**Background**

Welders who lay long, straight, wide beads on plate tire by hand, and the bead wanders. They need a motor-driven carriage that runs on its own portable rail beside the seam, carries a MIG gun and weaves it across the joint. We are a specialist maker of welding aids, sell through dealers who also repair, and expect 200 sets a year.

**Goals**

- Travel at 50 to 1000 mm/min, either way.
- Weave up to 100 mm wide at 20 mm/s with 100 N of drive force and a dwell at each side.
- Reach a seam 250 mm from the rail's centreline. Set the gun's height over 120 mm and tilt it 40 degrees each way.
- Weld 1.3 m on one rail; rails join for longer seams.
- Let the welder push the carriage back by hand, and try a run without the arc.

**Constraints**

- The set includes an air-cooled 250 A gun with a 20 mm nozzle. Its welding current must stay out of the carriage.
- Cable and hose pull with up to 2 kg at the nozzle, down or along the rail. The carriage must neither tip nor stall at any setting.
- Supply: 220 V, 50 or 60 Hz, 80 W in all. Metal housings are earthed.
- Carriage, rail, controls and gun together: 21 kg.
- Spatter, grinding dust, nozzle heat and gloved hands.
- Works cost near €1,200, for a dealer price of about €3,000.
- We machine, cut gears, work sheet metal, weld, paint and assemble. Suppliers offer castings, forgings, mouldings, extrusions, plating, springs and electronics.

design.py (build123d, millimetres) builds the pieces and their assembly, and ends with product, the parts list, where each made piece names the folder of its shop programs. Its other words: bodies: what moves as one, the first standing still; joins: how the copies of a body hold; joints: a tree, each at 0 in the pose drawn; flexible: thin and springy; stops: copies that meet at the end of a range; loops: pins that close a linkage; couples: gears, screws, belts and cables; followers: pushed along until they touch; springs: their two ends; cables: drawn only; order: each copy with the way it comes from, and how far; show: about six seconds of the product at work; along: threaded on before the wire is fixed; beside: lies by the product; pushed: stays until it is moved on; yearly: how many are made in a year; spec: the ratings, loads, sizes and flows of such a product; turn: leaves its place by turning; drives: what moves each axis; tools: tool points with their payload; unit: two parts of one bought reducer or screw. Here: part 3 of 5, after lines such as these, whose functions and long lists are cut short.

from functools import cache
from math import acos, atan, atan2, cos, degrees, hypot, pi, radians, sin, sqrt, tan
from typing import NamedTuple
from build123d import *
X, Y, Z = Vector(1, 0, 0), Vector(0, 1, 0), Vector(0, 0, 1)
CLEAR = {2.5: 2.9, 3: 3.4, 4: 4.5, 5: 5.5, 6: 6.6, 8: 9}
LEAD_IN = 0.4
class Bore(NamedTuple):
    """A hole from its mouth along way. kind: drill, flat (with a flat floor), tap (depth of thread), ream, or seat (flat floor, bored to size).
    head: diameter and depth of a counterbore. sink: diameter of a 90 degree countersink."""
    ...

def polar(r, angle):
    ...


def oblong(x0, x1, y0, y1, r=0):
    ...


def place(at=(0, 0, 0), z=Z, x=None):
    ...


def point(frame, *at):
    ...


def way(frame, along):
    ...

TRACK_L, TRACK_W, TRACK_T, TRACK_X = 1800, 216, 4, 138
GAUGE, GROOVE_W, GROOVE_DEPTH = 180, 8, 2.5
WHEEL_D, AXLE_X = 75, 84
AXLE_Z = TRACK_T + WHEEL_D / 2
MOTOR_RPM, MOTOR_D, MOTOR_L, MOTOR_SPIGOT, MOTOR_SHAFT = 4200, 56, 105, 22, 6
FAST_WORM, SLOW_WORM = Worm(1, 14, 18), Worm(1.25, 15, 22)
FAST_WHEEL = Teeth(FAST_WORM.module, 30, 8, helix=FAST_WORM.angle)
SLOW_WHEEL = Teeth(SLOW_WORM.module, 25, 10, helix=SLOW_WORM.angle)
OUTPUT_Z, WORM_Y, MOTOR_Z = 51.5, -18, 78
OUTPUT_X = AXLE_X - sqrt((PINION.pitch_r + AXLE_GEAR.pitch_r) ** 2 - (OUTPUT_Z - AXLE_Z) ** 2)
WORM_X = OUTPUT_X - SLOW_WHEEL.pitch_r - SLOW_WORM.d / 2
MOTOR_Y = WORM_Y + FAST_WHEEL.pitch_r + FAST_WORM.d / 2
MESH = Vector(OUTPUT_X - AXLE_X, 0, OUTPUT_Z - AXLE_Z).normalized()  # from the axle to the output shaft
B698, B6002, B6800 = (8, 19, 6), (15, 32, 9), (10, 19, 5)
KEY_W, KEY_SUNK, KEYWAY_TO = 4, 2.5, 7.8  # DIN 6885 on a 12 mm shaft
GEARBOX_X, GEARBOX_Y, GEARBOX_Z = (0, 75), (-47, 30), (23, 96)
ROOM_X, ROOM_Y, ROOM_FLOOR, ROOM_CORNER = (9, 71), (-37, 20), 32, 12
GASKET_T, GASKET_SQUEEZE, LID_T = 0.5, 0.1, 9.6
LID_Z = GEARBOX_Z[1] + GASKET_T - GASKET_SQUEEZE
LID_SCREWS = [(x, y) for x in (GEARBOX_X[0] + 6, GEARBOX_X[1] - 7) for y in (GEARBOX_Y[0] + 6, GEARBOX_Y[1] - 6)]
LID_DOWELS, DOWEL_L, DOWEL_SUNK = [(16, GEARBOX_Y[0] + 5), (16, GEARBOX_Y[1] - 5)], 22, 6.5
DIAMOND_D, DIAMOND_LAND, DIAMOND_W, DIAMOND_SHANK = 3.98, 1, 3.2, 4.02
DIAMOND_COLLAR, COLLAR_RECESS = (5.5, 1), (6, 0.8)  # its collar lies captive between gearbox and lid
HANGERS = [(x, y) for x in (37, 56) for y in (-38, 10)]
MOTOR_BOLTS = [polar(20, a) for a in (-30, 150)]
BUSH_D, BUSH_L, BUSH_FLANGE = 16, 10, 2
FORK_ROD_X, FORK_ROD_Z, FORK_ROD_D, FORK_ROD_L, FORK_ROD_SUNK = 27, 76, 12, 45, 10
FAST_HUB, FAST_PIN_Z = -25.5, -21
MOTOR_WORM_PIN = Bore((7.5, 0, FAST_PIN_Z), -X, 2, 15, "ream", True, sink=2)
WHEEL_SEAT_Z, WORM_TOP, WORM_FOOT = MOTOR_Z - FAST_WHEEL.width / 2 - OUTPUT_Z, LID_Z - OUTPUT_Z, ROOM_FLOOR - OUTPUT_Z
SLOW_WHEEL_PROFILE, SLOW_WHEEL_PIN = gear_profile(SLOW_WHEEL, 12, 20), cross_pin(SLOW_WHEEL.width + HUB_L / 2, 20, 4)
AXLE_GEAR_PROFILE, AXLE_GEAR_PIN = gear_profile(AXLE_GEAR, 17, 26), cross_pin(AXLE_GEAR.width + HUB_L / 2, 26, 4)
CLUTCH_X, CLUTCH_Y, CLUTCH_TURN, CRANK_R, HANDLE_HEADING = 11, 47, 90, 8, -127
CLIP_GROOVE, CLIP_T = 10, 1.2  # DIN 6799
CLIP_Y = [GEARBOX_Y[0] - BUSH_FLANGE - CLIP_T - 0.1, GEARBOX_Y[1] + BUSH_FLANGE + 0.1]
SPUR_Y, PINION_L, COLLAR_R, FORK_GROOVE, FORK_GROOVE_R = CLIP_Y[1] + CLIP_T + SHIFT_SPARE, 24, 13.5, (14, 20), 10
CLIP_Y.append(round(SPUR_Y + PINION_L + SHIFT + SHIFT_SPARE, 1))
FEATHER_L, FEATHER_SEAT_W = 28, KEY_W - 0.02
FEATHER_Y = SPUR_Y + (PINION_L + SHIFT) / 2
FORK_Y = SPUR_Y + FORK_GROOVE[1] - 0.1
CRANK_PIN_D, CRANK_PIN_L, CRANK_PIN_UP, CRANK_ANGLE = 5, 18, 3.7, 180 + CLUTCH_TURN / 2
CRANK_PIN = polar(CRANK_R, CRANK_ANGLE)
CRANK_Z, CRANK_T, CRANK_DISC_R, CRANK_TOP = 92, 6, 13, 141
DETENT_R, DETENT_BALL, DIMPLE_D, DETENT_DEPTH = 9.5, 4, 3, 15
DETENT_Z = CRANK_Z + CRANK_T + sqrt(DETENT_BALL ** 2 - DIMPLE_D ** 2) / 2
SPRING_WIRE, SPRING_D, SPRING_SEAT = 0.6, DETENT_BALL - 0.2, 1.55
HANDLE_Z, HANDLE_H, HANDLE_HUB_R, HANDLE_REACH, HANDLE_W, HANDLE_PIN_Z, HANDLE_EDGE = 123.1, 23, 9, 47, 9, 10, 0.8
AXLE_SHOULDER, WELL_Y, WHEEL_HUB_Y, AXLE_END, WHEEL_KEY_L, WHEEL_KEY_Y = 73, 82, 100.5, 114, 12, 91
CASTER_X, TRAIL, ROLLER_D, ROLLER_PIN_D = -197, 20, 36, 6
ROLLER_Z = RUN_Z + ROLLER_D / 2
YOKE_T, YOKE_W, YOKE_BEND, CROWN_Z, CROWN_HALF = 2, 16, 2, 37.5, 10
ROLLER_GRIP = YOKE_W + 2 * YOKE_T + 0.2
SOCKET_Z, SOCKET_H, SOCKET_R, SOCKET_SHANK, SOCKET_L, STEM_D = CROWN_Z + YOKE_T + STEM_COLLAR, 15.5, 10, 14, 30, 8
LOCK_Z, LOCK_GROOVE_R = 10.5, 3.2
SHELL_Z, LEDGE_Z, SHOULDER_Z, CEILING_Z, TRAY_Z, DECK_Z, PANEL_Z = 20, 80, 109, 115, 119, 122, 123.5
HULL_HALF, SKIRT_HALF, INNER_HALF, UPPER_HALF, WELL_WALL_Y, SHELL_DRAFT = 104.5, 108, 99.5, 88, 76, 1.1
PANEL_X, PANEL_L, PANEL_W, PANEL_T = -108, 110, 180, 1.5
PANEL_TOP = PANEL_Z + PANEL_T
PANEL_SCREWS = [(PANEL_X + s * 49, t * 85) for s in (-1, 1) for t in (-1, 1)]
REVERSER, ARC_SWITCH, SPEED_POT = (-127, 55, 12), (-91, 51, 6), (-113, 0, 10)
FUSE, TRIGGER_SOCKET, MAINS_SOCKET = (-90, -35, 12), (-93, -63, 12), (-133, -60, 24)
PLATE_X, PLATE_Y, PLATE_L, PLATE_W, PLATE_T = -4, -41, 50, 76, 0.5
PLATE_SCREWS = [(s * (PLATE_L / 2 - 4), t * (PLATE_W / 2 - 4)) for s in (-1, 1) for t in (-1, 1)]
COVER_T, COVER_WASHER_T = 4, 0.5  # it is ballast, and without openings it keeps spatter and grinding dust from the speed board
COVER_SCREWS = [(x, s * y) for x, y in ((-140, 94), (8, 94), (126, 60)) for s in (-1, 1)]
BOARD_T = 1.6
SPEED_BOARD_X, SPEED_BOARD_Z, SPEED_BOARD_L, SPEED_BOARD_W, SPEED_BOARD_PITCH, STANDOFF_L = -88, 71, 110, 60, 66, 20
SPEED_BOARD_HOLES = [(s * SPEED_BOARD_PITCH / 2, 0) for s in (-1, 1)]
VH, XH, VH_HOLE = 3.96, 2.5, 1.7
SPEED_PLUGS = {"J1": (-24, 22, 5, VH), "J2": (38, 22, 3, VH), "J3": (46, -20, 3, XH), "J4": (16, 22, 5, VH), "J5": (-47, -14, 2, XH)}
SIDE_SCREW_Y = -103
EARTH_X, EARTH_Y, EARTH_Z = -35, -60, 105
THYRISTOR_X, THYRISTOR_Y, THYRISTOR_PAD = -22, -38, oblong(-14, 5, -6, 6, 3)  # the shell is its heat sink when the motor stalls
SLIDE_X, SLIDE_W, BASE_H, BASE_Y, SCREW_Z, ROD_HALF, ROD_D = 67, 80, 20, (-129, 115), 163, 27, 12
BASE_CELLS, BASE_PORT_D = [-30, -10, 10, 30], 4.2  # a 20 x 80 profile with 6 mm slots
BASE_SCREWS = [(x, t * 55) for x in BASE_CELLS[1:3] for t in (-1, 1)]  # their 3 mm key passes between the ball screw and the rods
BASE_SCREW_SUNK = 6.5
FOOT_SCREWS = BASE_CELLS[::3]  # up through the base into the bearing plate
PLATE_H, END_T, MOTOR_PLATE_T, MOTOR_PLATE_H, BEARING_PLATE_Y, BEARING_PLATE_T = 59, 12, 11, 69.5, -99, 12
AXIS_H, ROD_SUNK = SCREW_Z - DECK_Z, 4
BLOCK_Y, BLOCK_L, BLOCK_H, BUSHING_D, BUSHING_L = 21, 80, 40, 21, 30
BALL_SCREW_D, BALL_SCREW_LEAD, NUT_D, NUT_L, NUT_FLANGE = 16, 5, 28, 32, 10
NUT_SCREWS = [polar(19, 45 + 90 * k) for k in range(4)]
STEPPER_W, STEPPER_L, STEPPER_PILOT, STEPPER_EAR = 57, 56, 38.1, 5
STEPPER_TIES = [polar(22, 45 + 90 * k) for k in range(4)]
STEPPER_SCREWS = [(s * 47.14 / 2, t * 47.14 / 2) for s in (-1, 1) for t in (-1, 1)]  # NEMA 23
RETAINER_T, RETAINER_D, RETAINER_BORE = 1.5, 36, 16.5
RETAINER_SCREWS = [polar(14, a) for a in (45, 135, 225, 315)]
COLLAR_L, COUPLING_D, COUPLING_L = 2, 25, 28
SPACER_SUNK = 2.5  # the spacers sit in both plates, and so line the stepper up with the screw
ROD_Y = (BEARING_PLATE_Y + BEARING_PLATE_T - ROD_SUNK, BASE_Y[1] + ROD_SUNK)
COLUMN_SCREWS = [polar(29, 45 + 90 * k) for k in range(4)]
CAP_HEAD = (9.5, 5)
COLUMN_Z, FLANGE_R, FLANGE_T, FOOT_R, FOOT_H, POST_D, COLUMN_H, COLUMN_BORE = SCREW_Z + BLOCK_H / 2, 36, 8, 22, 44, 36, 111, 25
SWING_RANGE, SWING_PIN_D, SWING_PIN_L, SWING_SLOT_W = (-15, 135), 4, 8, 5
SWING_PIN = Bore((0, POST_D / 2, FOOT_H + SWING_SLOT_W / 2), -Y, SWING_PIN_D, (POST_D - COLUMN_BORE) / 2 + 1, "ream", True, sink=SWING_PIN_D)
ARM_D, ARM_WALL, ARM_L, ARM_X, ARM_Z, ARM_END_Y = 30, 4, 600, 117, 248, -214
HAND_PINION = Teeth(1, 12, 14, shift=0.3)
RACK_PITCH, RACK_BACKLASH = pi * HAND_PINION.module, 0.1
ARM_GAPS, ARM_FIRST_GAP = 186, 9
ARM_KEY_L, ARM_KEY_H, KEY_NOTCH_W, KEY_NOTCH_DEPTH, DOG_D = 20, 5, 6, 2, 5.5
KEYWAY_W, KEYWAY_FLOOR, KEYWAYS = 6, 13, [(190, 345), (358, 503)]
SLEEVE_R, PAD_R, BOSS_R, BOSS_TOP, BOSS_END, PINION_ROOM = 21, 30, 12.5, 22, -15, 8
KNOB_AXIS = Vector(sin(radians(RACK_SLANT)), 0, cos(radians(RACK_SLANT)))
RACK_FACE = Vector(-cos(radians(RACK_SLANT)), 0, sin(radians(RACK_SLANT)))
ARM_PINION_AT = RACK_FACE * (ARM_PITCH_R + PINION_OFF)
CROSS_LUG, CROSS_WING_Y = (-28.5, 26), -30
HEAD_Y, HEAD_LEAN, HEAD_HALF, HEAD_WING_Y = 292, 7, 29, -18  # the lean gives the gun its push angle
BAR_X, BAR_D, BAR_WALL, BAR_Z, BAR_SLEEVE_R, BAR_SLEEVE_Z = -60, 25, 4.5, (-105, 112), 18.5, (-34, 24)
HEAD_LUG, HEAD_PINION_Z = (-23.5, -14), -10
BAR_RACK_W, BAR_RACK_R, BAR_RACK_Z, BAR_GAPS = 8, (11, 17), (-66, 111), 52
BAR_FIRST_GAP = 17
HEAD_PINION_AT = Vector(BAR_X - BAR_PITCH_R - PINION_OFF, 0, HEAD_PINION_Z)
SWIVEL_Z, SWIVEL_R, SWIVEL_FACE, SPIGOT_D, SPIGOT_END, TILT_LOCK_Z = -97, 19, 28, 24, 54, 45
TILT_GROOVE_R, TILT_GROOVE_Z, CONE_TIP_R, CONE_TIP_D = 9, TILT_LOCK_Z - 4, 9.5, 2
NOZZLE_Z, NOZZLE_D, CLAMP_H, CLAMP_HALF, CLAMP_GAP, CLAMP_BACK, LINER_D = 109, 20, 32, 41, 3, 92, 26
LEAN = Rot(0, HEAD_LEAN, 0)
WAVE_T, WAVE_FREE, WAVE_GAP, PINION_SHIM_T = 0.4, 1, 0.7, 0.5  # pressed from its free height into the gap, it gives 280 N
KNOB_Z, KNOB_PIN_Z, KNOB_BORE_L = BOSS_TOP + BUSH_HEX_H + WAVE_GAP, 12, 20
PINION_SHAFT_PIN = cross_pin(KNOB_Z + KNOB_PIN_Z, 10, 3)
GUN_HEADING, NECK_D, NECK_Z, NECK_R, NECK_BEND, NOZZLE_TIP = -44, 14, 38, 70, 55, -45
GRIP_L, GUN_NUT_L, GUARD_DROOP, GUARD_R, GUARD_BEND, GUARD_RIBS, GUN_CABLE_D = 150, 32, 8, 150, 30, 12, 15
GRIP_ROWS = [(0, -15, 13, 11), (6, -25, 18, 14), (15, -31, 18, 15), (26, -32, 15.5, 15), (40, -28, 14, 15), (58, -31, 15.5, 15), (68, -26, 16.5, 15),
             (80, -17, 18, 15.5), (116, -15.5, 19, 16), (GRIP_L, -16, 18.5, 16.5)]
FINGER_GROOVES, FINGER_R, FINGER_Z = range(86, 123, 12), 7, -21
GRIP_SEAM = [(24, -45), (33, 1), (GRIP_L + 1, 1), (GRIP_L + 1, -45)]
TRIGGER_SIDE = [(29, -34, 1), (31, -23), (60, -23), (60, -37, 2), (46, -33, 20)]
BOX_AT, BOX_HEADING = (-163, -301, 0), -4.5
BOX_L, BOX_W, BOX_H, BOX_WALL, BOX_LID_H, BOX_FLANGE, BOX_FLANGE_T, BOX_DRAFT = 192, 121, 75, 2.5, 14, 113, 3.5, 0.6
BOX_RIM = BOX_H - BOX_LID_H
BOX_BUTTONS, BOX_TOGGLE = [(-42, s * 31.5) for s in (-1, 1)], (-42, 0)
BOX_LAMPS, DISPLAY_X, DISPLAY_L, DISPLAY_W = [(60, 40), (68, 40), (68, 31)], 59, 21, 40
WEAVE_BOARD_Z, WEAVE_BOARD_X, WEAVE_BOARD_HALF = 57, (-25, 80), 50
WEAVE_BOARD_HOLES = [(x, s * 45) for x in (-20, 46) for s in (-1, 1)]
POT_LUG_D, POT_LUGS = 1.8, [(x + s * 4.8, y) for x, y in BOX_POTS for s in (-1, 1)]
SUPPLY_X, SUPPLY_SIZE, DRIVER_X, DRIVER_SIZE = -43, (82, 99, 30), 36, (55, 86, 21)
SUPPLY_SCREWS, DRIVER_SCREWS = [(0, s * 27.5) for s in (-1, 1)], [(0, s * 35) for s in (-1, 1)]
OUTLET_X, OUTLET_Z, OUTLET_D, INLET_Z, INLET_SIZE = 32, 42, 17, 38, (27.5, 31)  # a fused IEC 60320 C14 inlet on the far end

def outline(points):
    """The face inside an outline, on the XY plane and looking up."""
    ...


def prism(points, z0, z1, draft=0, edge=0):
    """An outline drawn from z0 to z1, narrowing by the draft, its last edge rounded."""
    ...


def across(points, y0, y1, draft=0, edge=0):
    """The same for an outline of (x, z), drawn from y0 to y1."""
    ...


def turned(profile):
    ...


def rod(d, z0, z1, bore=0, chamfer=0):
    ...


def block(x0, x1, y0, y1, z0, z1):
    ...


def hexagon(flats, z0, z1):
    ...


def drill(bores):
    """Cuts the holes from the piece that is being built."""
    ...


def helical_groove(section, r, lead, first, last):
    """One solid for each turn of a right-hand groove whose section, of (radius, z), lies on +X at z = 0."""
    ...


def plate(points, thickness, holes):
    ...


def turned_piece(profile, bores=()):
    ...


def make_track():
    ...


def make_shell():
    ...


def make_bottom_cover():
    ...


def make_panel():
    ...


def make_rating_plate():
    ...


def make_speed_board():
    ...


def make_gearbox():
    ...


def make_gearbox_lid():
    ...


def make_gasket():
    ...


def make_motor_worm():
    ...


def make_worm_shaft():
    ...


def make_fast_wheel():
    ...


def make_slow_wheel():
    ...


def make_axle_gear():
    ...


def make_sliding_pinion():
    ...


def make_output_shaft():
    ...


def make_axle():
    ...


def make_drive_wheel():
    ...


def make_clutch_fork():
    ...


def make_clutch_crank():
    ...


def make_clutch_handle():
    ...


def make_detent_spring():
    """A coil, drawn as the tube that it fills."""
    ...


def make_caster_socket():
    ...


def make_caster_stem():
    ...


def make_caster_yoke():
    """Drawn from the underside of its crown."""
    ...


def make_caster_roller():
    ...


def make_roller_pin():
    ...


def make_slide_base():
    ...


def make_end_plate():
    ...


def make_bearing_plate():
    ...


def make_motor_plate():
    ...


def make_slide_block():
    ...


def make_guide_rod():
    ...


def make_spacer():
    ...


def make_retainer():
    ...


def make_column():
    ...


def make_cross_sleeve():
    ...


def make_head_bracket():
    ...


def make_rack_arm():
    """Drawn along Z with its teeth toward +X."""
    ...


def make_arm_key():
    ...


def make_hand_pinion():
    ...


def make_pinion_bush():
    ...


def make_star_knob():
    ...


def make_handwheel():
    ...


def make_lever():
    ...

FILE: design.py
def make_weave_board():
    holes = [(x, y, 3.2) for x, y in WEAVE_BOARD_HOLES] + [(x, y, POT_LUG_D) for x, y in POT_LUGS]
    return plate(oblong(*WEAVE_BOARD_X, -WEAVE_BOARD_HALF, WEAVE_BOARD_HALF), BOARD_T, holes)


# ================================================================ standard parts
HEADS = {  # diameter (or width across flats) and height
    "ISO4762": {3: (5.5, 3), 4: (7, 4), 5: (8.5, 5)}, "ISO7045": {2.5: (5, 2.1), 3: (5.6, 2.4), 4: (8, 3.1), 5: (9.5, 3.7)},
    "ISO7380": {5: (9.5, 2.75)}, "TAPPING": {2.9: (5.5, 2.4)}, "ISO10642": {3: (6.72, 1.86)}, "ISO4017": {6: (10, 4), 8: (13, 5.3)}}


@cache
def make_screw(standard, d, length):
    across_head, high = HEADS[standard][d]
    r, head, tip = d / 2, across_head / 2, 0.38 * d if standard == "TAPPING" else 0.11 * d
    shank = [(0, -length), (r - tip, -length), (r, -length + (0.8 * d if standard == "TAPPING" else tip))]
    with BuildPart() as p:
        if standard == "ISO4017":
            add([turned([*shank, (r, 0), (0, 0)]), hexagon(across_head, 0, high)])
        elif standard == "ISO10642":
            add(turned([*shank, (r, -high), (head, 0), (0, 0)]))
            add(hexagon(2, -1.2, 0), mode=Mode.SUBTRACT)
        elif standard == "ISO4762":
            add(turned([*shank, (r, 0), (head, 0), (head, 0.9 * high), (head - 0.1 * high, high), (0, high)]))
            add(hexagon(d - 1, 0.45 * high, high), mode=Mode.SUBTRACT)
        elif standard == "ISO7380":
            add(turned([*shank, (r, 0), (head, 0), (head, 0.2 * high), (0.7 * head, high, head), (0, high)]))
            add(hexagon(3, 0.3 * high, high), mode=Mode.SUBTRACT)
        else:
            add(turned([*shank, (r, 0), (head, 0), (head, high, 0.55 * high), (0, high)]))
            add([block(-0.45 * d, 0.45 * d, -0.1 * d, 0.1 * d, 0.45 * high, high).moved(Rot(0, 0, a)) for a in (0, 90)], mode=Mode.SUBTRACT)
    return p.part


@cache
def make_nut(d, flats, high):
    with BuildPart() as p:
        add(hexagon(flats, 0, high))
        Cylinder(d / 2, 3 * high, mode=Mode.SUBTRACT)
    return p.part


@cache
def make_lock_nut(d, flats, high, overall):
    """With its nylon insert."""
    r = 0.47 * flats
    with BuildPart() as p:
        add([make_nut(d, flats, high), turned([(d / 2, high), (r, high), (r, overall, 0.07 * flats), (d / 2, overall)])])
    return p.part


@cache
def make_ring(bore, outside, thickness):
    return rod(outside, 0, thickness, bore)


@cache
def make_pin(d, length):
    """A grooved pin is drawn without its three ridges."""
    return rod(d, 0, length, chamfer=0.1 * d)


def make_diamond_pin():
    """A round shank, a collar, and a head that four flats relieve to two lands on X."""
    r, land, shank = DIAMOND_D / 2, DIAMOND_LAND / 2, DIAMOND_SHANK / 2
    reach = sqrt(r ** 2 - land ** 2) * DIAMOND_W / (DIAMOND_W - DIAMOND_LAND)
    with BuildPart() as p:
        add(turned([(0, DOWEL_SUNK), (r, DOWEL_SUNK), (r, DOWEL_L - 1), (r - LEAD_IN, DOWEL_L), (0, DOWEL_L)]))
        add(prism([(reach, 0), (0, DIAMOND_W / 2), (-reach, 0), (0, -DIAMOND_W / 2)], 0, DOWEL_L), mode=Mode.INTERSECT)
        add(turned([(0, 0), (shank - LEAD_IN, 0), (shank, LEAD_IN), (shank, DOWEL_SUNK), (0, DOWEL_SUNK)]))
        add(rod(DIAMOND_COLLAR[0], DOWEL_SUNK, DOWEL_SUNK + DIAMOND_COLLAR[1]))
    return p.part


@cache
def make_e_clip(groove, outside, thickness):
    with BuildPart() as p:
        add(rod(outside, 0, thickness, groove))
        add(block(0, outside, -0.42 * groove, 0.42 * groove, -1, 2), mode=Mode.SUBTRACT)
    return p.part


@cache
def make_key(length):
    return prism(oblong(-length / 2, length / 2, -KEY_W / 2, KEY_W / 2, KEY_W / 2), 6 - KEY_SUNK, 6 - KEY_SUNK + KEY_W)


@cache
def make_inner_ring(bore, outside, width):
    return rod(bore + 0.32 * (outside - bore), 0, width, bore)


@cache
def make_outer_ring(bore, outside, width):
    shield, race = (bore + 0.32 * (outside - bore)) / 2 + 0.05, outside / 2 - 0.14 * (outside - bore)
    return turned([(shield, 0.3), (race, 0.3), (race, 0), (outside / 2, 0), (outside / 2, width),
                   (race, width), (race, width - 0.3), (shield, width - 0.3)])


def wings(d):
    with BuildPart() as p:
        add(turned([(0, 0), (d, 0), (0.8 * d, 1.3 * d), (0, 1.3 * d)]))
        for s in (-1, 1):
            add(across([(s * 0.6 * d, 0.3 * d), (s * 1.5 * d, 0.5 * d, d), (s * 2.9 * d, 2 * d, 0.7 * d),
                        (s * 1.5 * d, 2.9 * d, 0.7 * d), (s * 0.6 * d, 1.3 * d)], -0.2 * d, 0.2 * d))
    return p.part


@cache
def make_wing_nut(d):
    with BuildPart() as p:
        add(wings(d))
        Cylinder(d / 2, 6 * d, mode=Mode.SUBTRACT)
    return p.part


@cache
def make_wing_screw(d, length, dog):
    """With a dog point of that diameter."""
    with BuildPart() as p:
        add([wings(d), turned([(0, -length), (dog / 2, -length), (dog / 2, 0.4 * d - length), (d / 2, 0.5 * d - length), (d / 2, 0), (0, 0)])])
    return p.part


def make_tilt_screw():
    """A wing screw with a cone point."""
    with BuildPart() as p:
        add([wings(8), turned([(0, -TILT_SCREW_L), (CONE_TIP_D / 2, -TILT_SCREW_L), (4, 4 - CONE_TIP_D / 2 - TILT_SCREW_L), (4, 0), (0, 0)])])
    return p.part


@cache
def make_wave_washer():
    """Three waves, drawn at their free height."""
    lifts = [(WAVE_FREE - WAVE_T) * (k % 4 > 1) for k in range(13)]
    sections = [outline(oblong(4, 11, z, z + WAVE_T)).moved(Rot(0, 0, 30 * k) * Plane.XZ.location) for k, z in enumerate(lifts)]
    with BuildPart() as p:
        for pair in zip(sections, sections[1:]):
            loft(pair, ruled=True)
        add(rod(18, -1, 2, 10.5), mode=Mode.INTERSECT)
    return p.part


def make_ball():
    return Solid.make_sphere(DETENT_BALL / 2)


@cache
def make_bush():
    return turned([(6.01, -BUSH_L), (BUSH_D / 2, -BUSH_L), (BUSH_D / 2, 0), (10, 0), (10, BUSH_FLANGE), (6.01, BUSH_FLANGE)])


@cache
def make_linear_bushing():
    return rod(BUSHING_D, 0, BUSHING_L, ROD_D + 0.02, 0.4)


# ================================================================ bought drives
def make_motor():
    with BuildPart() as p:
        r = MOTOR_D / 2
        add(turned([(0, -MOTOR_L), (r, -MOTOR_L, 3), (r, -82), (r - 0.6, -82), (r - 0.6, -10), (r, -10),
                    (r, 0), (MOTOR_SPIGOT / 2 - 0.02, 0), (MOTOR_SPIGOT / 2 - 0.02, 2),
                    (MOTOR_SHAFT / 2 + 0.05, 2), (MOTOR_SHAFT / 2 + 0.05, -20), (0, -20)]))
        add(rod(13, -r - 6, r + 6, chamfer=1).moved(place((0, 0, -93), X)))  # brush caps
        with Locations(*MOTOR_BOLTS):
            Cylinder(CLEAR[4] / 2, 3 * MOTOR_L, mode=Mode.SUBTRACT)
    return p.part


def make_motor_shaft():
    """Drawn about the middle of its worm."""
    return turned_piece([(0, -WORM_X - 20), (MOTOR_SHAFT / 2, -WORM_X - 20), (MOTOR_SHAFT / 2, FAST_HUB + 10), (0, FAST_HUB + 10)], [MOTOR_WORM_PIN])


def make_stepper():
    half = STEPPER_W / 2
    with BuildPart() as p:
        add(prism(oblong(-half, half, -half, half, 4), 0, STEPPER_EAR))
        for z0, z1, inset in ((STEPPER_EAR, 10, 0), (10, 43, 0.4), (43, STEPPER_L, 0)):
            a, b = half - inset, half - 10
            add(prism([(*q, r) for k in range(4) for u, v, r in ((a, b, 1), (b, b, 4), (b, a, 1))
                       for q in [tuple(Vector(u, v).rotate(Axis.Z, 90 * k))[:2]]], z0, z1))
        add([rod(STEPPER_PILOT, -1.6, 0), block(-half + 3, -half + 17, -half - 5, -half + 1, 12, 24)])
        add([rod(8.1, -2, STEPPER_L), rod(11, STEPPER_L - 1.5, STEPPER_L)], mode=Mode.SUBTRACT)
        with Locations(*STEPPER_TIES):  # the sunk heads of its tie screws
            add([rod(6.2, STEPPER_L - 2, STEPPER_L, 5.2), hexagon(2.5, STEPPER_L - 1.5, STEPPER_L)], mode=Mode.SUBTRACT)
        with Locations(*STEPPER_SCREWS):
            Cylinder(CLEAR[4] / 2, 3 * STEPPER_EAR, mode=Mode.SUBTRACT)
    return p.part


def make_stepper_shaft():
    return rod(8, -21, STEPPER_L - 0.5, chamfer=0.4)


def make_ball_screw():
    """Drawn from its floating bearing toward the motor."""
    r, end = BALL_SCREW_D / 2, BASE_Y[1] - BEARING_PLATE_Y - BEARING_PLATE_T - 2
    with BuildPart() as p:
        add(rod(BALL_SCREW_D, 2, end))
        add(helical_groove([(r - 1.9, 0, 1.6), (r + 0.2, -1.9), (r + 0.2, 1.9)], r, BALL_SCREW_LEAD, -1, end // BALL_SCREW_LEAD + 1),
            mode=Mode.SUBTRACT)
        add(turned([(0, -B698[2]), (4, -B698[2]), (4, 0), (5.5, 0), (5.5, 2), (0, 2)]))
        add(turned([(0, end), (6.25, end), (6.25, end + 4), (5, end + 4), (5, end + 21.5), (4, end + 21.5), (4, end + 33), (0, end + 33)]))
    return p.part


def make_ball_nut():
    with BuildPart() as p:
        add(rod(48, -NUT_FLANGE, 0) & block(-20, 20, -19, 19, -NUT_FLANGE, 0))
        add(rod(NUT_D, 0, NUT_L))
        Cylinder(BALL_SCREW_D / 2 + 0.1, 3 * NUT_L, mode=Mode.SUBTRACT)
        with Locations(*NUT_SCREWS):
            Cylinder(CLEAR[5] / 2, 3 * NUT_FLANGE, mode=Mode.SUBTRACT)
    return p.part


def make_coupling():
    r = COUPLING_D / 2
    cuts = [q for z in (10, 13.5, 17) for q in ((r, z), (r - 3, z), (r - 3, z + 1), (r, z + 1))]
    relief = [(4, COUPLING_L - 9), (5, COUPLING_L - 9), (5, 9), (4, 9)]  # the beams stand free of both shafts
    return turned([(4, 0), (r - 0.5, 0), (r, 0.5), *cuts, (r, COUPLING_L - 0.5), (r - 0.5, COUPLING_L), (4, COUPLING_L), *relief])


# ================================================================ bought gun
def make_gun_nozzle():
    r = NOZZLE_D / 2
    ribs = [q for z in (21, 24, 27, 30) for q in ((r, z - 0.8), (r - 0.7, z), (r, z + 0.8))]
    return turned([(7.5, NOZZLE_TIP), (8.8, NOZZLE_TIP), (r, NOZZLE_TIP + 14), *ribs, (r, 33),
                   (r - 1, 34), (NECK_D / 2, 34), (NECK_D / 2, 0), (8.5, 0), (8.5, NOZZLE_TIP + 14)])


def make_contact_tip():
    return turned([(0.6, NOZZLE_TIP + 1), (2, NOZZLE_TIP + 1), (4, NOZZLE_TIP + 8), (4, -14), (6, -12), (6, 0), (0.6, 0)])


def make_gun_neck():
    with BuildPart() as p:
        add(rod(NECK_D, 0, NECK_Z, 4))
        with BuildSketch(Plane.XY.offset(NECK_Z)):
            Circle(NECK_D / 2)
            Circle(2, mode=Mode.SUBTRACT)
        revolve(axis=Axis((NECK_R, 0, NECK_Z), Y), revolution_arc=NECK_BEND)
    return p.part


@cache
def gun_grip():
    """Along X from the end of the neck."""
    sections = []
    with BuildPart() as p:
        for x in range(0, GRIP_L + 1, 6):
            a, b = next((a, b) for a, b in zip(GRIP_ROWS, GRIP_ROWS[1:]) if x <= b[0])
            under, back, half = (u + (v - u) * (x - a[0]) / (b[0] - a[0]) for u, v in zip(a[1:], b[1:]))
            full = lambda v: v / abs(v) ** 0.25 if abs(v) > 1e-9 else 0
            ring = [Vector(x, half * full(s), (back + under) / 2 + (back - under) / 2 * full(c)) for c, s in (polar(1, 22.5 * k) for k in range(16))]
            sections.append(Face(Wire([Edge.make_spline(ring, periodic=True, parameters=list(range(17)))])))
        loft(sections)
    return p.part


def make_gun_shell():
    with BuildPart() as p:
        add(gun_grip())
        add(across(GRIP_SEAM, -30, 30), mode=Mode.SUBTRACT)
        add([rod(6, 10, 20).moved(place((12, 0, -17), Y * s)) for s in (-1, 1)], mode=Mode.SUBTRACT)
    return p.part


def make_gun_underside():
    with BuildPart() as p:
        add(gun_grip())
        add(across(GRIP_SEAM, -30, 30), mode=Mode.INTERSECT)
        add(across([(28, -45), (31, -23), (60, -23), (60, -45)], -20, 20), mode=Mode.SUBTRACT)
        add([rod(2 * FINGER_R, -20, 20).moved(place((x, 0, FINGER_Z), Y)) for x in FINGER_GROOVES], mode=Mode.SUBTRACT)
    return p.part


def make_gun_trigger():
    return across(TRIGGER_SIDE, -11, 11)


def make_gun_nut():
    with BuildPart() as p:
        add(turned([(0, 0), (18, 0), (18.5, GUN_NUT_L, 4), (13, GUN_NUT_L), (13, GUN_NUT_L - 6), (0, GUN_NUT_L - 6)]))
        with PolarLocations(19.6, 10), Locations((0, 0, GUN_NUT_L / 2)):
            Cylinder(2.2, GUN_NUT_L - 10, mode=Mode.SUBTRACT)
    return p.part


def guard_at(angle):
    """A place on the ribbed guard, which droops from the gun's nut."""
    return Rot(0, GUARD_DROOP, 0) * Pos(GUARD_R, 0, 0) * Rot(0, angle, 0) * Pos(-GUARD_R, 0, 0)


def make_cable_guard():
    with BuildPart() as p:
        with BuildSketch(Plane(guard_at(-1))):
            Circle(9.3)
        revolve(axis=Axis(point(Rot(0, GUARD_DROOP, 0), GUARD_R, 0, 0), Y), revolution_arc=GUARD_BEND + 1)
        add([rod(24 - 0.25 * k, -2.2, 2.2, chamfer=0.8).moved(guard_at(GUARD_BEND * (k + 0.6) / GUARD_RIBS)) for k in range(GUARD_RIBS)])
        add(rod(20, -6, 0.5))
    return p.part


# ================================================================ bought electrics; panel fittings stand on the panel's face
def fitting(hole, below, flange, top):
    """A round fitting with a threaded body of the hole's size."""
    return turned([(0, -below), (hole / 2, -below), (hole / 2, 0), (flange / 2, 0), *top])


@cache
def make_toggle(poles):
    """Drawn from the panel's back."""
    with BuildPart() as p:
        add([block(-3.5 - 2 * poles, 3.5 + 2 * poles, -15, 15, -18, 0), turned([(0, 0), (6, 0), (6, 6.5), (2, 6.5), (2.5, 21, 1), (0, 21)])])
        add([block(x - 2, x + 2, y - 0.4, y + 0.4, -24, -18) for x in range(3 - 3 * poles, 3 * poles, 6) for y in (-10, 0, 10)])
    return p.part


@cache
def make_toggle_boot():
    return turned([(6, 0), (10, 0), (10, 3.5, 1), (7.5, 4), (6.5, 8, 1), (3.8, 9), (3.4, 23, 2.5), (0, 23), (0, 20), (2.6, 20), (2.6, 5.5), (6, 5.5)])


def make_arc_switch():
    """Drawn from the panel's back."""
    with BuildPart() as p:
        add([block(-4, 4, -6.5, 6.5, -10, 0), turned([(0, 0), (3, 0), (3, 6), (1, 6), (1.5, 14, 0.7), (0, 14)])])
        add([block(-1, 1, y - 0.4, y + 0.4, -14, -10) for y in (-4.7, 4.7)])
    return p.part


def make_speed_pot():
    return turned([(0, -PANEL_T - 12), (12, -PANEL_T - 12), (12, -PANEL_T), (5, -PANEL_T), (5, 5.5), (3.05, 5.5), (3.05, -6), (0, -6)])


def make_pot_shaft():
    return rod(6, -6, 16) - block(1.5, 4, -4, 4, 6, 17)


def make_speed_knob():
    with BuildPart() as p:
        add(turned([(10, 0.5), (14, 0.5), (14, 3), (12, 4.5), (11, 20, 1), (0, 20), (0, 16), (3, 16), (3, 6), (10, 6)]))
        with PolarLocations(13, 12), Locations((0, 0, 14)):
            Cylinder(2.3, 14, mode=Mode.SUBTRACT)
        add(block(1.5, 4, -4, 4, 6, 17))
    return p.part


def make_fuse_holder():
    return fitting(FUSE[2], 32, 15, [(7.5, 3), (6.3, 3.5), (5.5, 14, 1), (0, 14)])


def make_trigger_socket():
    return fitting(TRIGGER_SOCKET[2], 14, 19, [(9.5, 2.5), (7, 2.5), (7, 11), (5, 11), (5, 5), (0, 5)])


def make_mains_socket():
    with BuildPart() as p:
        add(fitting(MAINS_SOCKET[2], 16, 38, [(19, 4, 1), (14, 4), (14, 12), (11, 12), (11, 3), (0, 3)]))
        with PolarLocations(5.5, 3), Locations((0, 0, 6.5)):
            Cylinder(1.75, 8)
    return p.part


def dust_cap(hole, ring, reach, d, drop):
    """A ring under the socket's flange, a strap along +X, and the open cap."""
    with BuildPart() as p:
        add([rod(ring, 0, STRAP_T), block(0, reach - d / 2 + 1, -3.5, 3.5, 0, STRAP_T),
             prism(oblong(reach + d / 2 - 1, reach + d / 2 + 7, -3, 3, 2.5), 4 - drop, 6 - drop)])
        add(turned([(0, -drop), (d / 2, -drop, 1), (d / 2, 9 - drop, 0.8), (d / 2 - 2, 9 - drop),
                    (d / 2 - 2, 2 - drop), (0, 2 - drop)]).moved(Pos(reach, 0)))
        Cylinder(hole / 2, 4 * STRAP_T, mode=Mode.SUBTRACT)
    return p.part


def make_mains_cap():
    return dust_cap(MAINS_SOCKET[2] + 0.3, 36, 51, 31, 4)


def make_trigger_cap():
    return dust_cap(TRIGGER_SOCKET[2] + 0.3, 18, 42, 19, 0)


def make_earth_lug():
    with BuildPart() as p:
        add([rod(8, 0, 0.8), block(0, 9, -2, 2, 0, 0.8), block(8, 15, -2, 2, 0, 3.5)])
        Cylinder(2.15, 4, mode=Mode.SUBTRACT)
    return p.part


def make_earth_ring():
    """Its tag points along +X."""
    with BuildPart() as p:
        add([rod(32, 0, EARTH_RING_T), block(0, EARTH_TAG, -3, 3, 0, EARTH_RING_T)])
        Cylinder(MAINS_SOCKET[2] / 2 + 0.1, 4, mode=Mode.SUBTRACT)
    return p.part


def make_thyristor():
    """TO-220 full pack, about its screw hole. Its legs, from +Y: cathode, anode, gate."""
    with BuildPart() as p:
        add([block(-12.7, 3.2, -5, 5, 0, 2.7), block(-12.7, -3.5, -5, 5, 0, 4.6),
             *[block(-25, -12, y - 0.4, y + 0.4, 2.5, 3) for y in (-2.54, 0, 2.54)]])
        Cylinder(1.6, 10, mode=Mode.SUBTRACT)
    return p.part


@cache
def make_standoff():
    return make_nut(3, 5.5, STANDOFF_L)


@cache
def make_header(ways, pitch):
    half = ways * pitch / 2 + 0.5
    with BuildPart() as p:
        add([block(-half, half, -pitch, pitch, 0, 3), block(-half + 1, half - 1, pitch - 1, pitch, 3, 2.4 * pitch)])
    return p.part


@cache
def make_plug(ways, pitch):
    half = ways * pitch / 2 + 0.5
    return block(-half, half, -pitch, pitch - 1, 3, 3 + 2.8 * pitch)


def cased_unit(size, screws, step):
    """A case with a row of terminals along its +Y end, and tapped holes underneath."""
    length, width, high = size
    with BuildPart() as p:
        add(block(-length / 2, length / 2, -width / 2, width / 2, 0, high))
        add(block(-length / 2 + 3, length / 2 - 3, width / 2 - 12, width / 2, step, high), mode=Mode.SUBTRACT)
        add([block(x - 1, x + 1, -width / 2 + 8, width / 2 - 20, high - 1, high) for x in range(-20, 21, 5)], mode=Mode.SUBTRACT)
        drill([Bore((x, y, 0), Z, 3, 5, "tap") for x, y in screws])
    return p.part


def make_supply():
    return cased_unit(SUPPLY_SIZE, SUPPLY_SCREWS, 18)


def make_driver():
    return cased_unit(DRIVER_SIZE, DRIVER_SCREWS, 12)


def make_inlet():
    long, high = INLET_SIZE[0] / 2 - 0.1, INLET_SIZE[1] / 2 - 0.1
    with BuildPart() as p:
        add([prism(oblong(-long, long, -high, high, 2.5), -20, 0), prism(oblong(-long - 2, long + 2, -high - 2, high + 2, 2), 0, 2)])
        add([across([(s * long, -3.3), (s * (long + 0.6), -3.3), (s * long, -9)], -4, 4) for s in (-1, 1)])
        add(prism([(-12, -3), (12, -3), (12, 8), (7, 13), (-7, 13), (-12, 8)], -15, 2), mode=Mode.SUBTRACT)
        add([block(x - 1, x + 1, y - 2, y + 2, -15, -1) for x, y in ((-7, 3), (7, 3), (0, 7))])
        add(block(-12, 12, -14, -6, 2, 3))  # fuse drawer
    return p.part


def make_outlet():
    return fitting(OUTLET_D, 14, 23, [(11.5, 3), (8.5, 3), (8.5, 11), (0, 11)])


def make_plug_ring():
    return turned([(8.5, 3.5), (10.5, 3.5, 1), (10.5, 19, 1), (0, 19), (0, 11), (8.5, 11)])


def make_plug_body():
    return turned([(0, 19), (9.5, 19), (8, 32, 20), (9, 46), (0, 46)])


def make_plug_gland():
    return turned([(0, 46), (9.5, 46), (9.5, 56, 3), (6, 62), (0, 62)])

@cache
def make_box_pot():
    """It stands on the board, and its bushing holds the lid between two nuts."""
    with BuildPart() as p:
        add([block(-5, 5, -5.5, 5.5, BOARD_TOP - BOX_H, POT_BUSH[0]),
             turned([(0, POT_BUSH[0]), (3.5, POT_BUSH[0]), (3.5, POT_BUSH[1]), (3, POT_BUSH[1]), (3, 13), (0, 13)])])
    return p.part


@cache
def make_box_knob():
    return turned([(3, 4), (5, 4), (4.8, 15), (0, 15), (0, 13), (3, 13)])


@cache
def make_knob_cap():
    return turned([(0, 15), (4.8, 15), (4.6, 17.5, 1), (0, 17.5)])


@cache
def make_button():
    return fitting(12, 20, 19, [(9.5, 1.5), (6.8, 2), (5.8, 14, 1.5), (0, 14)])


@cache
def make_box_lamp():
    return turned([(0, BOARD_TOP - BOX_H), (2.5, BOARD_TOP - BOX_H), (2.5, 2, 2), (0, 2)])


def make_display():
    half_l, half_w = DISPLAY_L / 2 - 0.3, DISPLAY_W / 2 - 0.3
    with BuildPart() as p:
        add([prism(oblong(-half_l, half_l, -half_w, half_w, 1), -8, 0),
             *[block(x - 1.25, x + 1.25, -7.6, 7.6, BOARD_TOP - BOX_H, -8) for x in (-7.6, 7.6)]])
        with BuildSketch(), GridLocations(1, 12.7, 1, 3):
            with GridLocations(6.6, 1, 3, 1):
                Rectangle(1.2, 5.4)
            with GridLocations(6.6, 7, 2, 2):
                Rectangle(5, 1.2)
        extrude(amount=-0.2, mode=Mode.SUBTRACT)
    return p.part


# ================================================================ places
STRAP_T, WING_L, TILT_SCREW_L, LOCK_L, BOARD_TOP = 1, 20, 16, 10, WEAVE_BOARD_Z + BOARD_T
EARTH_RING_T, EARTH_TAG = 0.8, 26
POT_BUSH = (BOARD_TOP - BOX_H + 10, BOARD_TOP - BOX_H + 20)


def worm_place(worm, at, axis, wheel, teeth):
    """Turned so that a tooth of the wheel stands in its groove."""
    tooth = min((point(wheel, *polar(teeth.pitch_r, 360 * k / teeth.count), teeth.width / 2) for k in range(teeth.count)),
                key=lambda q: (q - at).length)
    return place(at, axis, point(wheel, 0, 0, teeth.width / 2) - at) * Rot(0, 0, -360 * (tooth - at).dot(axis) / worm.lead)


def pinion_place(at, axis, rack, first_gap):
    """Turned so that a tooth stands in a gap of the rack."""
    along = way(rack, Z)
    turn = ((first_gap - (at - rack.position).dot(along) + RACK_PITCH / 2) % RACK_PITCH - RACK_PITCH / 2) / HAND_PINION.pitch_r
    return place(at, axis, way(rack, -X) * cos(turn) + along * sin(turn))


def pin_place(frame, bore, length):
    return frame * place(Vector(bore.at) + bore.way * ((bore.depth - length) / 2), bore.way)


def slide_at(y, x=0, z=0):
    """On the slide's axis, looking toward the stepper."""
    return place((SLIDE_X + x, y, SCREW_Z + z), -Y, X)


def on_panel(fitting, z=0):
    return Pos(*fitting[:2], PANEL_TOP + z)


FLIP = Rot(180, 0, 0)
AXLE, OUTPUT = place((AXLE_X, 0, AXLE_Z), Y, MESH), place((OUTPUT_X, 0, OUTPUT_Z), Y, MESH)
AXLE_ENDS = [AXLE * FLIP, AXLE]
SLOW = OUTPUT * Pos(0, 0, WORM_Y - SLOW_WHEEL.width / 2)
WORM_SHAFT = worm_place(SLOW_WORM, Vector(WORM_X, WORM_Y, OUTPUT_Z), Z, SLOW, SLOW_WHEEL)
FAST = WORM_SHAFT * Pos(0, 0, WHEEL_SEAT_Z)
MOTOR_WORM = worm_place(FAST_WORM, Vector(WORM_X, MOTOR_Y, MOTOR_Z), X, FAST, FAST_WHEEL)
MOTOR = place((GEARBOX_X[0], MOTOR_Y, MOTOR_Z), X, Y)
CRANK, HANDLE = Pos(CLUTCH_X, CLUTCH_Y, CRANK_Z), Pos(CLUTCH_X, CLUTCH_Y, HANDLE_Z) * Rot(0, 0, HANDLE_HEADING)
DETENT = Vector(CLUTCH_X, CLUTCH_Y + DETENT_R, DETENT_Z)
CASTERS = [Pos(CASTER_X, s * GAUGE / 2, 0) for s in (-1, 1)]
ROLLERS = [caster * place((-TRAIL, 0, ROLLER_Z), Y) for caster in CASTERS]
SPEED_BOARD = place((SPEED_BOARD_X, STANDOFF_L - INNER_HALF, SPEED_BOARD_Z), Y, X)
HEADERS = {name: SPEED_BOARD * Pos(x, y, BOARD_T) for name, (x, y, *_) in SPEED_PLUGS.items()}
BLOCK, STEPPER = slide_at(BLOCK_Y + BLOCK_L / 2), slide_at(BASE_Y[0] - MOTOR_PLATE_T)
COLUMN = Pos(SLIDE_X, BLOCK_Y, COLUMN_Z)
CROSS = COLUMN * Pos(0, 0, FOOT_H)
ARM = place((ARM_X, ARM_END_Y, ARM_Z), Y, RACK_FACE)
HEAD = Pos(ARM_X, HEAD_Y, ARM_Z) * LEAN
BAR = HEAD * Pos(BAR_X, 0, BAR_Z[0])
BAR_RACK = HEAD * place((BAR_X - BAR_RACK_R[0], 0, BAR_RACK_Z[0]), Z, -X)
PINIONS = [*[pinion_place(Vector(ARM_X, y, ARM_Z) + ARM_PINION_AT, KNOB_AXIS, ARM, ARM_FIRST_GAP) for y in (BLOCK_Y, HEAD_Y)],
           pinion_place(point(HEAD, *HEAD_PINION_AT), Y, BAR_RACK, BAR_FIRST_GAP)]
LUGS = [CROSS * place((CROSS_LUG[0], 0, CROSS_LUG[1]), Y, (-0.6, 0, -0.8)), HEAD * place((BAR_X, *HEAD_LUG), X, -Z)]
SWIVEL = HEAD * place((BAR_X, 0, SWIVEL_Z), -X, Z)
JAW = HEAD * place((BAR_X - NOZZLE_Z, 0, SWIVEL_Z), Z, Y)
ARM_KEYS = [place((ARM_X + KEYWAY_FLOOR, y, ARM_Z), X, Y) for y in (BLOCK_Y + CROSS_WING_Y, HEAD_Y + HEAD_WING_Y)]
WING_SCREWS = [key * Pos(0, 0, ARM_KEY_H - KEY_NOTCH_DEPTH + WING_L) * Rot(0, 0, 90) for key in ARM_KEYS]
GUN = HEAD * Pos(BAR_X - NOZZLE_Z, 0, SWIVEL_Z) * Rot(0, 0, GUN_HEADING)
GRIP = GUN * Pos(NECK_R, 0, NECK_Z) * Rot(0, NECK_BEND, 0) * Pos(-NECK_R, 0, 0) * Rot(0, -90, 0)
GUN_NUT = GRIP * Pos(GRIP_L, 0, 1.2) * Rot(0, 90, 0)
GUARD = GUN_NUT * Pos(0, 0, GUN_NUT_L)
BOX = Pos(BOX_AT) * Rot(0, 0, BOX_HEADING)
BOX_TOP, WEAVE_BOARD = BOX * Pos(0, 0, BOX_H), BOX * Pos(0, 0, WEAVE_BOARD_Z)
OUTLET = BOX * place((OUTLET_X, BOX_W / 2 + (BOX_RIM - OUTLET_Z + 11.5) * tan(radians(BOX_DRAFT)), OUTLET_Z), Y)
INLET = BOX * place((BOX_L / 2 + (BOX_RIM - INLET_Z + 12) * tan(radians(BOX_DRAFT)), 0, INLET_Z), X)

if __name__ == "__main__":
    wheel, guide_rod, spacer = make_drive_wheel(), make_guide_rod(), make_spacer()
    socket, stem, yoke, roller, roller_pin = make_caster_socket(), make_caster_stem(), make_caster_yoke(), make_caster_roller(), make_roller_pin()
    hand_pinion, pinion_bush, star_knob, lever = make_hand_pinion(), make_pinion_bush(), make_star_knob(), make_lever()
    arm_key = make_arm_key()
    worm_bearings = [Pos(WORM_X, WORM_Y, z) for z in (ROOM_FLOOR - B698[2], LID_Z)]
    fixed_bearings = [slide_at(BEARING_PLATE_Y + k * B6800[2]) for k in (2, 1)]
    panel_nuts = [on_panel(FUSE, -PANEL_T), on_panel(TRIGGER_SOCKET, -PANEL_T), *[BOX_TOP * Pos(x, y, -BOX_WALL) for x, y in BOX_BUTTONS]]
    assembly = Compound(children=[
        Pos(TRACK_X, 0, 0) * make_track(),  # Track-1
        Location() * make_shell(),  # Shell-1
        Pos(0, 0, SHELL_Z - COVER_T) * make_bottom_cover(),  # Bottom cover-1
        *[Pos(x, y, SHELL_Z - COVER_T) * FLIP * make_ring(4.3, 8, COVER_WASHER_T) for x, y in COVER_SCREWS],  # Cover washer
        *[Pos(x, y, SHELL_Z - COVER_T - COVER_WASHER_T) * FLIP * make_screw("ISO7045", 4, 12) for x, y in COVER_SCREWS],  # Cover screw
        Pos(0, 0, PANEL_Z) * make_panel(),  # Panel-1
        *[Pos(x, y, PANEL_TOP) * make_screw("ISO7045", 4, 8) for x, y in PANEL_SCREWS],  # Panel screw
        Pos(PLATE_X, PLATE_Y, TRAY_Z) * make_rating_plate(),  # Rating plate-1
        *[Pos(PLATE_X + x, PLATE_Y + y, TRAY_Z + PLATE_T) * make_screw("ISO7045", 2.5, 5) for x, y in PLATE_SCREWS],  # Plate screw
        # travel drive
        Location() * make_gearbox(),  # Gearbox-1
        Pos(0, 0, GEARBOX_Z[1] - GASKET_SQUEEZE / 2) * make_gasket(),  # Gasket-1
        Pos(0, 0, LID_Z) * make_gearbox_lid(),  # Gearbox lid-1
        *[Pos(x, y, LID_Z + LID_T - 4.5) * make_screw("ISO4762", 4, 14) for x, y in LID_SCREWS],  # Lid screw
        Pos(*LID_DOWELS[0], GEARBOX_Z[1] - DOWEL_SUNK) * make_pin(4, DOWEL_L),  # Lid dowel-1
        Pos(*LID_DOWELS[1], GEARBOX_Z[1] - DOWEL_SUNK) * make_diamond_pin(),  # Diamond pin-1
        *[Pos(x, y, DECK_Z - 6) * make_screw("ISO4762", 5, 18) for x, y in HANGERS],  # Hanger screw
        MOTOR * make_motor(),  # Travel motor-1
        MOTOR_WORM * make_motor_shaft(),  # Travel motor shaft-1
        *[MOTOR * Pos(x, y, -MOTOR_L) * FLIP * make_screw("ISO4762", 4, MOTOR_L + 10) for x, y in MOTOR_BOLTS],  # Motor bolt
        MOTOR_WORM * make_motor_worm(),  # Motor worm-1
        pin_place(MOTOR_WORM, MOTOR_WORM_PIN, 14) * make_pin(2, 14),  # Worm pin-1
        WORM_SHAFT * make_worm_shaft(),  # Worm shaft-1
        FAST * make_fast_wheel(),  # Fast worm wheel-1
        *[at * make_inner_ring(*B698) for at in [*worm_bearings, slide_at(BASE_Y[1] + B698[2])]],  # Small bearing inner
        *[at * make_outer_ring(*B698) for at in [*worm_bearings, slide_at(BASE_Y[1] + B698[2])]],  # Small bearing outer
        OUTPUT * make_output_shaft(),  # Output shaft-1
        SLOW * make_slow_wheel(),  # Slow worm wheel-1
        pin_place(SLOW, SLOW_WHEEL_PIN, 20) * make_pin(4, 20),  # Wheel pin-1
        *[place((OUTPUT_X, y, OUTPUT_Z), Y * s) * make_bush() for y, s in zip(GEARBOX_Y, (-1, 1))],  # Output bush
        *[OUTPUT * Pos(0, 0, y) * make_e_clip(CLIP_GROOVE, 20, CLIP_T) for y in CLIP_Y],  # Shaft clip
        OUTPUT * place((0, 0, FEATHER_Y), X, Z) * make_key(FEATHER_L),  # Feather key-1
        OUTPUT * Pos(0, 0, SPUR_Y) * make_sliding_pinion(),  # Sliding pinion-1
        place((FORK_ROD_X, GEARBOX_Y[1] - FORK_ROD_SUNK, FORK_ROD_Z), Y) * make_pin(FORK_ROD_D, FORK_ROD_L),  # Fork rod-1
        place((FORK_ROD_X, FORK_Y, FORK_ROD_Z), -Y, X) * make_clutch_fork(),  # Clutch fork-1
        CRANK * make_clutch_crank(),  # Clutch crank-1
        CRANK * Pos(*CRANK_PIN, CRANK_T + CRANK_PIN_UP - CRANK_PIN_L) * make_pin(CRANK_PIN_D, CRANK_PIN_L),  # Crank pin-1
        HANDLE * make_clutch_handle(),  # Clutch handle-1
        Pos(DETENT) * make_ball(),  # Detent ball-1
        Pos(DETENT + Z * SPRING_SEAT) * make_detent_spring(),  # Detent spring-1
        AXLE * make_axle(),  # Axle-1
        AXLE * Pos(0, 0, SPUR_Y) * make_axle_gear(),  # Axle gear-1
        pin_place(AXLE * Pos(0, 0, SPUR_Y), AXLE_GEAR_PIN, 24) * make_pin(4, 24),  # Gear pin-1
        *[end * Pos(0, 0, AXLE_SHOULDER) * make_inner_ring(*B6002) for end in AXLE_ENDS],  # Axle bearing inner
        *[end * Pos(0, 0, AXLE_SHOULDER) * make_outer_ring(*B6002) for end in AXLE_ENDS],  # Axle bearing outer
        *[end * place((0, 0, WHEEL_KEY_Y), X, Z) * make_key(WHEEL_KEY_L) for end in AXLE_ENDS],  # Wheel key
        *[end * Pos(0, 0, WELL_Y) * wheel for end in AXLE_ENDS],  # Drive wheel
        *[end * Pos(0, 0, WHEEL_HUB_Y) * make_ring(8.4, 21, 4) for end in AXLE_ENDS],  # Wheel washer
        *[end * Pos(0, 0, WHEEL_HUB_Y + 4) * make_lock_nut(8, 13, 6.8, 9.2) for end in AXLE_ENDS],  # Wheel nut
        # casters
        *[at * Pos(0, 0, SOCKET_Z) * socket for at in CASTERS],  # Caster socket
        *[at * Pos(0, 0, SOCKET_Z) * stem for at in CASTERS],  # Caster stem
        *[at * Pos(0, 0, CROWN_Z) * yoke for at in CASTERS],  # Caster yoke
        *[at * Pos(0, 0, CROWN_Z) * FLIP * Rot(0, 0, 30) * make_lock_nut(6, 10, 5.2, 7) for at in CASTERS],  # Caster nut
        *[at * roller for at in ROLLERS],  # Caster roller
        *[at * Pos(0, 0, -YOKE_W / 2 - YOKE_T) * roller_pin for at in ROLLERS],  # Roller pin
        *[at * Pos(0, 0, ROLLER_GRIP - YOKE_W / 2 - YOKE_T) * make_e_clip(4, 9, 0.7) for at in ROLLERS],  # Roller clip
        *[at * place((-LOCK_GROOVE_R - LOCK_L, 0, SOCKET_Z + LOCK_Z), -X, Y) * make_wing_screw(4, LOCK_L, 2.5) for at in CASTERS],  # Caster lock
        # panel and speed control
        on_panel(REVERSER, -PANEL_T) * make_toggle(3),  # Toggle-1
        BOX_TOP * Pos(*BOX_TOGGLE, -BOX_WALL) * make_toggle(2),  # Run toggle-1
        *[at * make_toggle_boot() for at in (on_panel(REVERSER), BOX_TOP * Pos(BOX_TOGGLE))],  # Toggle boot
        on_panel(ARC_SWITCH, -PANEL_T) * make_arc_switch(),  # Arc switch-1
        on_panel(ARC_SWITCH) * make_nut(6, 9, 2),  # Switch nut-1
        on_panel(SPEED_POT) * make_speed_pot(),  # Speed pot-1
        on_panel(SPEED_POT) * make_pot_shaft(),  # Speed pot shaft-1
        on_panel(SPEED_POT) * make_nut(10, 16, 5),  # Fine nut-1
        on_panel(SPEED_POT) * make_speed_knob(),  # Speed knob-1
        on_panel(FUSE) * make_fuse_holder(),  # Fuse holder-1
        on_panel(TRIGGER_SOCKET) * Rot(0, 0, 220) * make_trigger_cap(),  # Trigger cap-1
        on_panel(TRIGGER_SOCKET, STRAP_T) * make_trigger_socket(),  # Trigger socket-1
        *[at * FLIP * make_nut(12, 15, 3) for at in panel_nuts],  # Panel nut
        on_panel(MAINS_SOCKET) * Rot(0, 0, 180) * make_mains_cap(),  # Mains cap-1
        on_panel(MAINS_SOCKET, STRAP_T) * make_mains_socket(),  # Mains socket-1
        on_panel(MAINS_SOCKET, -PANEL_T) * Rot(0, 0, 90) * FLIP * make_earth_ring(),  # Earth ring-1
        on_panel(MAINS_SOCKET, -PANEL_T - EARTH_RING_T) * FLIP * make_nut(24, 29, 4),  # Socket nut-1
        Pos(EARTH_X, EARTH_Y, EARTH_Z) * FLIP * Rot(0, 0, 180) * make_earth_lug(),  # Earth lug-1
        Pos(EARTH_X, EARTH_Y, EARTH_Z - 0.8) * FLIP * make_ring(4.3, 8, 0.5),  # Toothed washer-1
        Pos(EARTH_X, EARTH_Y, EARTH_Z - 1.3) * FLIP * make_screw("ISO7045", 4, 8),  # Earth screw-1
        Pos(THYRISTOR_X, THYRISTOR_Y, EARTH_Z) * FLIP * make_thyristor(),  # Thyristor-1
        Pos(THYRISTOR_X, THYRISTOR_Y, EARTH_Z - 2.7) * FLIP * make_screw("ISO7045", 3, 8),  # Thyristor screw-1
        SPEED_BOARD * make_speed_board(),  # Speed board-1
        *[SPEED_BOARD * Pos(x, y, -STANDOFF_L) * make_standoff() for x, y in SPEED_BOARD_HOLES],  # Standoff
        *[SPEED_BOARD * Pos(x, y, BOARD_T) * make_screw("ISO7045", 3, 8) for x, y in SPEED_BOARD_HOLES],  # Board screw
        *[place((SPEED_BOARD_X + x, SIDE_SCREW_Y, SPEED_BOARD_Z), -Y) * make_screw("ISO7045", 3, 10) for x, _ in SPEED_BOARD_HOLES],  # Side screw
        HEADERS["J2"] * make_header(3, VH),  # Power header-1
        HEADERS["J2"] * make_plug(3, VH),  # Power plug-1
        *[HEADERS[name] * make_header(5, VH) for name in ("J1", "J4")],  # Wide header
        *[HEADERS[name] * make_plug(5, VH) for name in ("J1", "J4")],  # Wide plug
        HEADERS["J3"] * make_header(3, XH),  # Knob header-1
        HEADERS["J3"] * make_plug(3, XH),  # Knob plug-1
        HEADERS["J5"] * make_header(2, XH),  # Trigger header-1
        HEADERS["J5"] * make_plug(2, XH),  # Trigger plug-1
        # weaving slide
        slide_at(BASE_Y[1], z=BASE_H / 2 - AXIS_H) * make_slide_base(),  # Slide base-1
        *[Pos(SLIDE_X + x, y, DECK_Z + BASE_H - BASE_SCREW_SUNK) * make_screw("ISO7380", 5, 25) for x, y in BASE_SCREWS],  # Base screw
        slide_at(BASE_Y[1] + END_T) * make_end_plate(),  # End plate-1
        slide_at(BEARING_PLATE_Y + BEARING_PLATE_T) * make_bearing_plate(),  # Bearing plate-1
        *[Pos(SLIDE_X + x, BEARING_PLATE_Y + BEARING_PLATE_T / 2, DECK_Z + BASE_SCREW_SUNK) * FLIP * make_screw("ISO4762", 5, 25) for x in FOOT_SCREWS],  # Foot screw
        slide_at(BASE_Y[0]) * make_motor_plate(),  # Motor plate-1
        *[slide_at(BASE_Y[0] - MOTOR_PLATE_T + CAP_HEAD[1] + 0.5, x, BASE_H / 2 - AXIS_H) * make_screw("ISO4762", 5, 16) for x in BASE_CELLS],  # Motor plate screw
        *[slide_at(BASE_Y[1] + END_T - CAP_HEAD[1], x, BASE_H / 2 - AXIS_H) * FLIP * make_screw("ISO4762", 5, 16) for x in BASE_CELLS],  # End plate screw
        *[slide_at(ROD_Y[1], s * ROD_HALF) * guide_rod for s in (-1, 1)],  # Guide rod
        *[slide_at(BASE_Y[1] + END_T - CAP_HEAD[1], s * ROD_HALF) * FLIP * make_screw("ISO4762", 5, 14) for s in (-1, 1)],  # Rod screw
        *[slide_at(BEARING_PLATE_Y + SPACER_SUNK, s * ROD_HALF) * spacer for s in (-1, 1)],  # Spacer
        *[slide_at(BASE_Y[0] - MOTOR_PLATE_T + CAP_HEAD[1] + 0.5, s * ROD_HALF) * make_screw("ISO4762", 5, 55) for s in (-1, 1)],  # Tie screw
        BLOCK * make_slide_block(),  # Slide block-1
        *[BLOCK * Pos(s * ROD_HALF, 0, z) * make_linear_bushing() for z in (0, BLOCK_L - BUSHING_L) for s in (-1, 1)],  # Linear bushing
        slide_at(BASE_Y[1]) * make_ball_screw(),  # Ball screw-1
        BLOCK * make_ball_nut(),  # Ball nut-1
        *[BLOCK * Pos(x, y, -NUT_FLANGE) * FLIP * make_screw("ISO4762", 5, 20) for x, y in NUT_SCREWS],  # Nut screw
        *[at * make_inner_ring(*B6800) for at in fixed_bearings],  # Screw bearing inner
        *[at * make_outer_ring(*B6800) for at in fixed_bearings],  # Screw bearing outer
        slide_at(BEARING_PLATE_Y) * make_retainer(),  # Retainer-1
        *[slide_at(BEARING_PLATE_Y - RETAINER_T, x, z) * make_screw("ISO7045", 3, 8) for x, z in RETAINER_SCREWS],  # Retainer screw
        slide_at(BEARING_PLATE_Y) * make_ring(10, 12.8, COLLAR_L),  # Bearing shim-1
        slide_at(BEARING_PLATE_Y - COLLAR_L) * make_nut(10, 16, 5),  # Bearing nut-1
        slide_at(BEARING_PLATE_Y - 8) * make_coupling(),  # Coupling-1
        STEPPER * make_stepper(),  # Stepper-1
        STEPPER * make_stepper_shaft(),  # Stepper shaft-1
        *[STEPPER * Pos(x, y, STEPPER_EAR) * make_screw("ISO4762", 4, 14) for x, y in STEPPER_SCREWS],  # Stepper screw
        # column, arm and head
        COLUMN * make_column(),  # Column-1
        *[COLUMN * Pos(x, y, FLANGE_T) * make_ring(5.3, 10, 1) for x, y in COLUMN_SCREWS],  # Column washer
        *[COLUMN * Pos(x, y, FLANGE_T + 1) * make_screw("ISO7045", 5, 16) for x, y in COLUMN_SCREWS],  # Column screw
        COLUMN * place((0, COLUMN_BORE / 2, SWING_PIN.at[2]), Y) * make_pin(SWING_PIN_D, SWING_PIN_L),  # Swing pin-1
        CROSS * make_cross_sleeve(),  # Cross sleeve-1
        ARM * make_rack_arm(),  # Rack arm-1
        HEAD * make_head_bracket(),  # Head bracket-1
        *[at * hand_pinion for at in PINIONS],  # Hand pinion
        *[at * Pos(0, 0, BOSS_TOP) * pinion_bush for at in PINIONS],  # Pinion bush
        *[at * Pos(0, 0, HAND_PINION.width / 2) * make_ring(10, 14, PINION_SHIM_T) for at in PINIONS],  # Pinion shim
        *[at * Pos(0, 0, KNOB_Z - (WAVE_GAP + WAVE_FREE) / 2) * make_wave_washer() for at in PINIONS],  # Wave washer
        *[at * Pos(0, 0, KNOB_Z) * star_knob for at in PINIONS[:2]],  # Star knob
        PINIONS[2] * Pos(0, 0, KNOB_Z) * make_handwheel(),  # Handwheel-1
        *[pin_place(at, PINION_SHAFT_PIN, 18) * make_pin(3, 18) for at in PINIONS],  # Cross pin
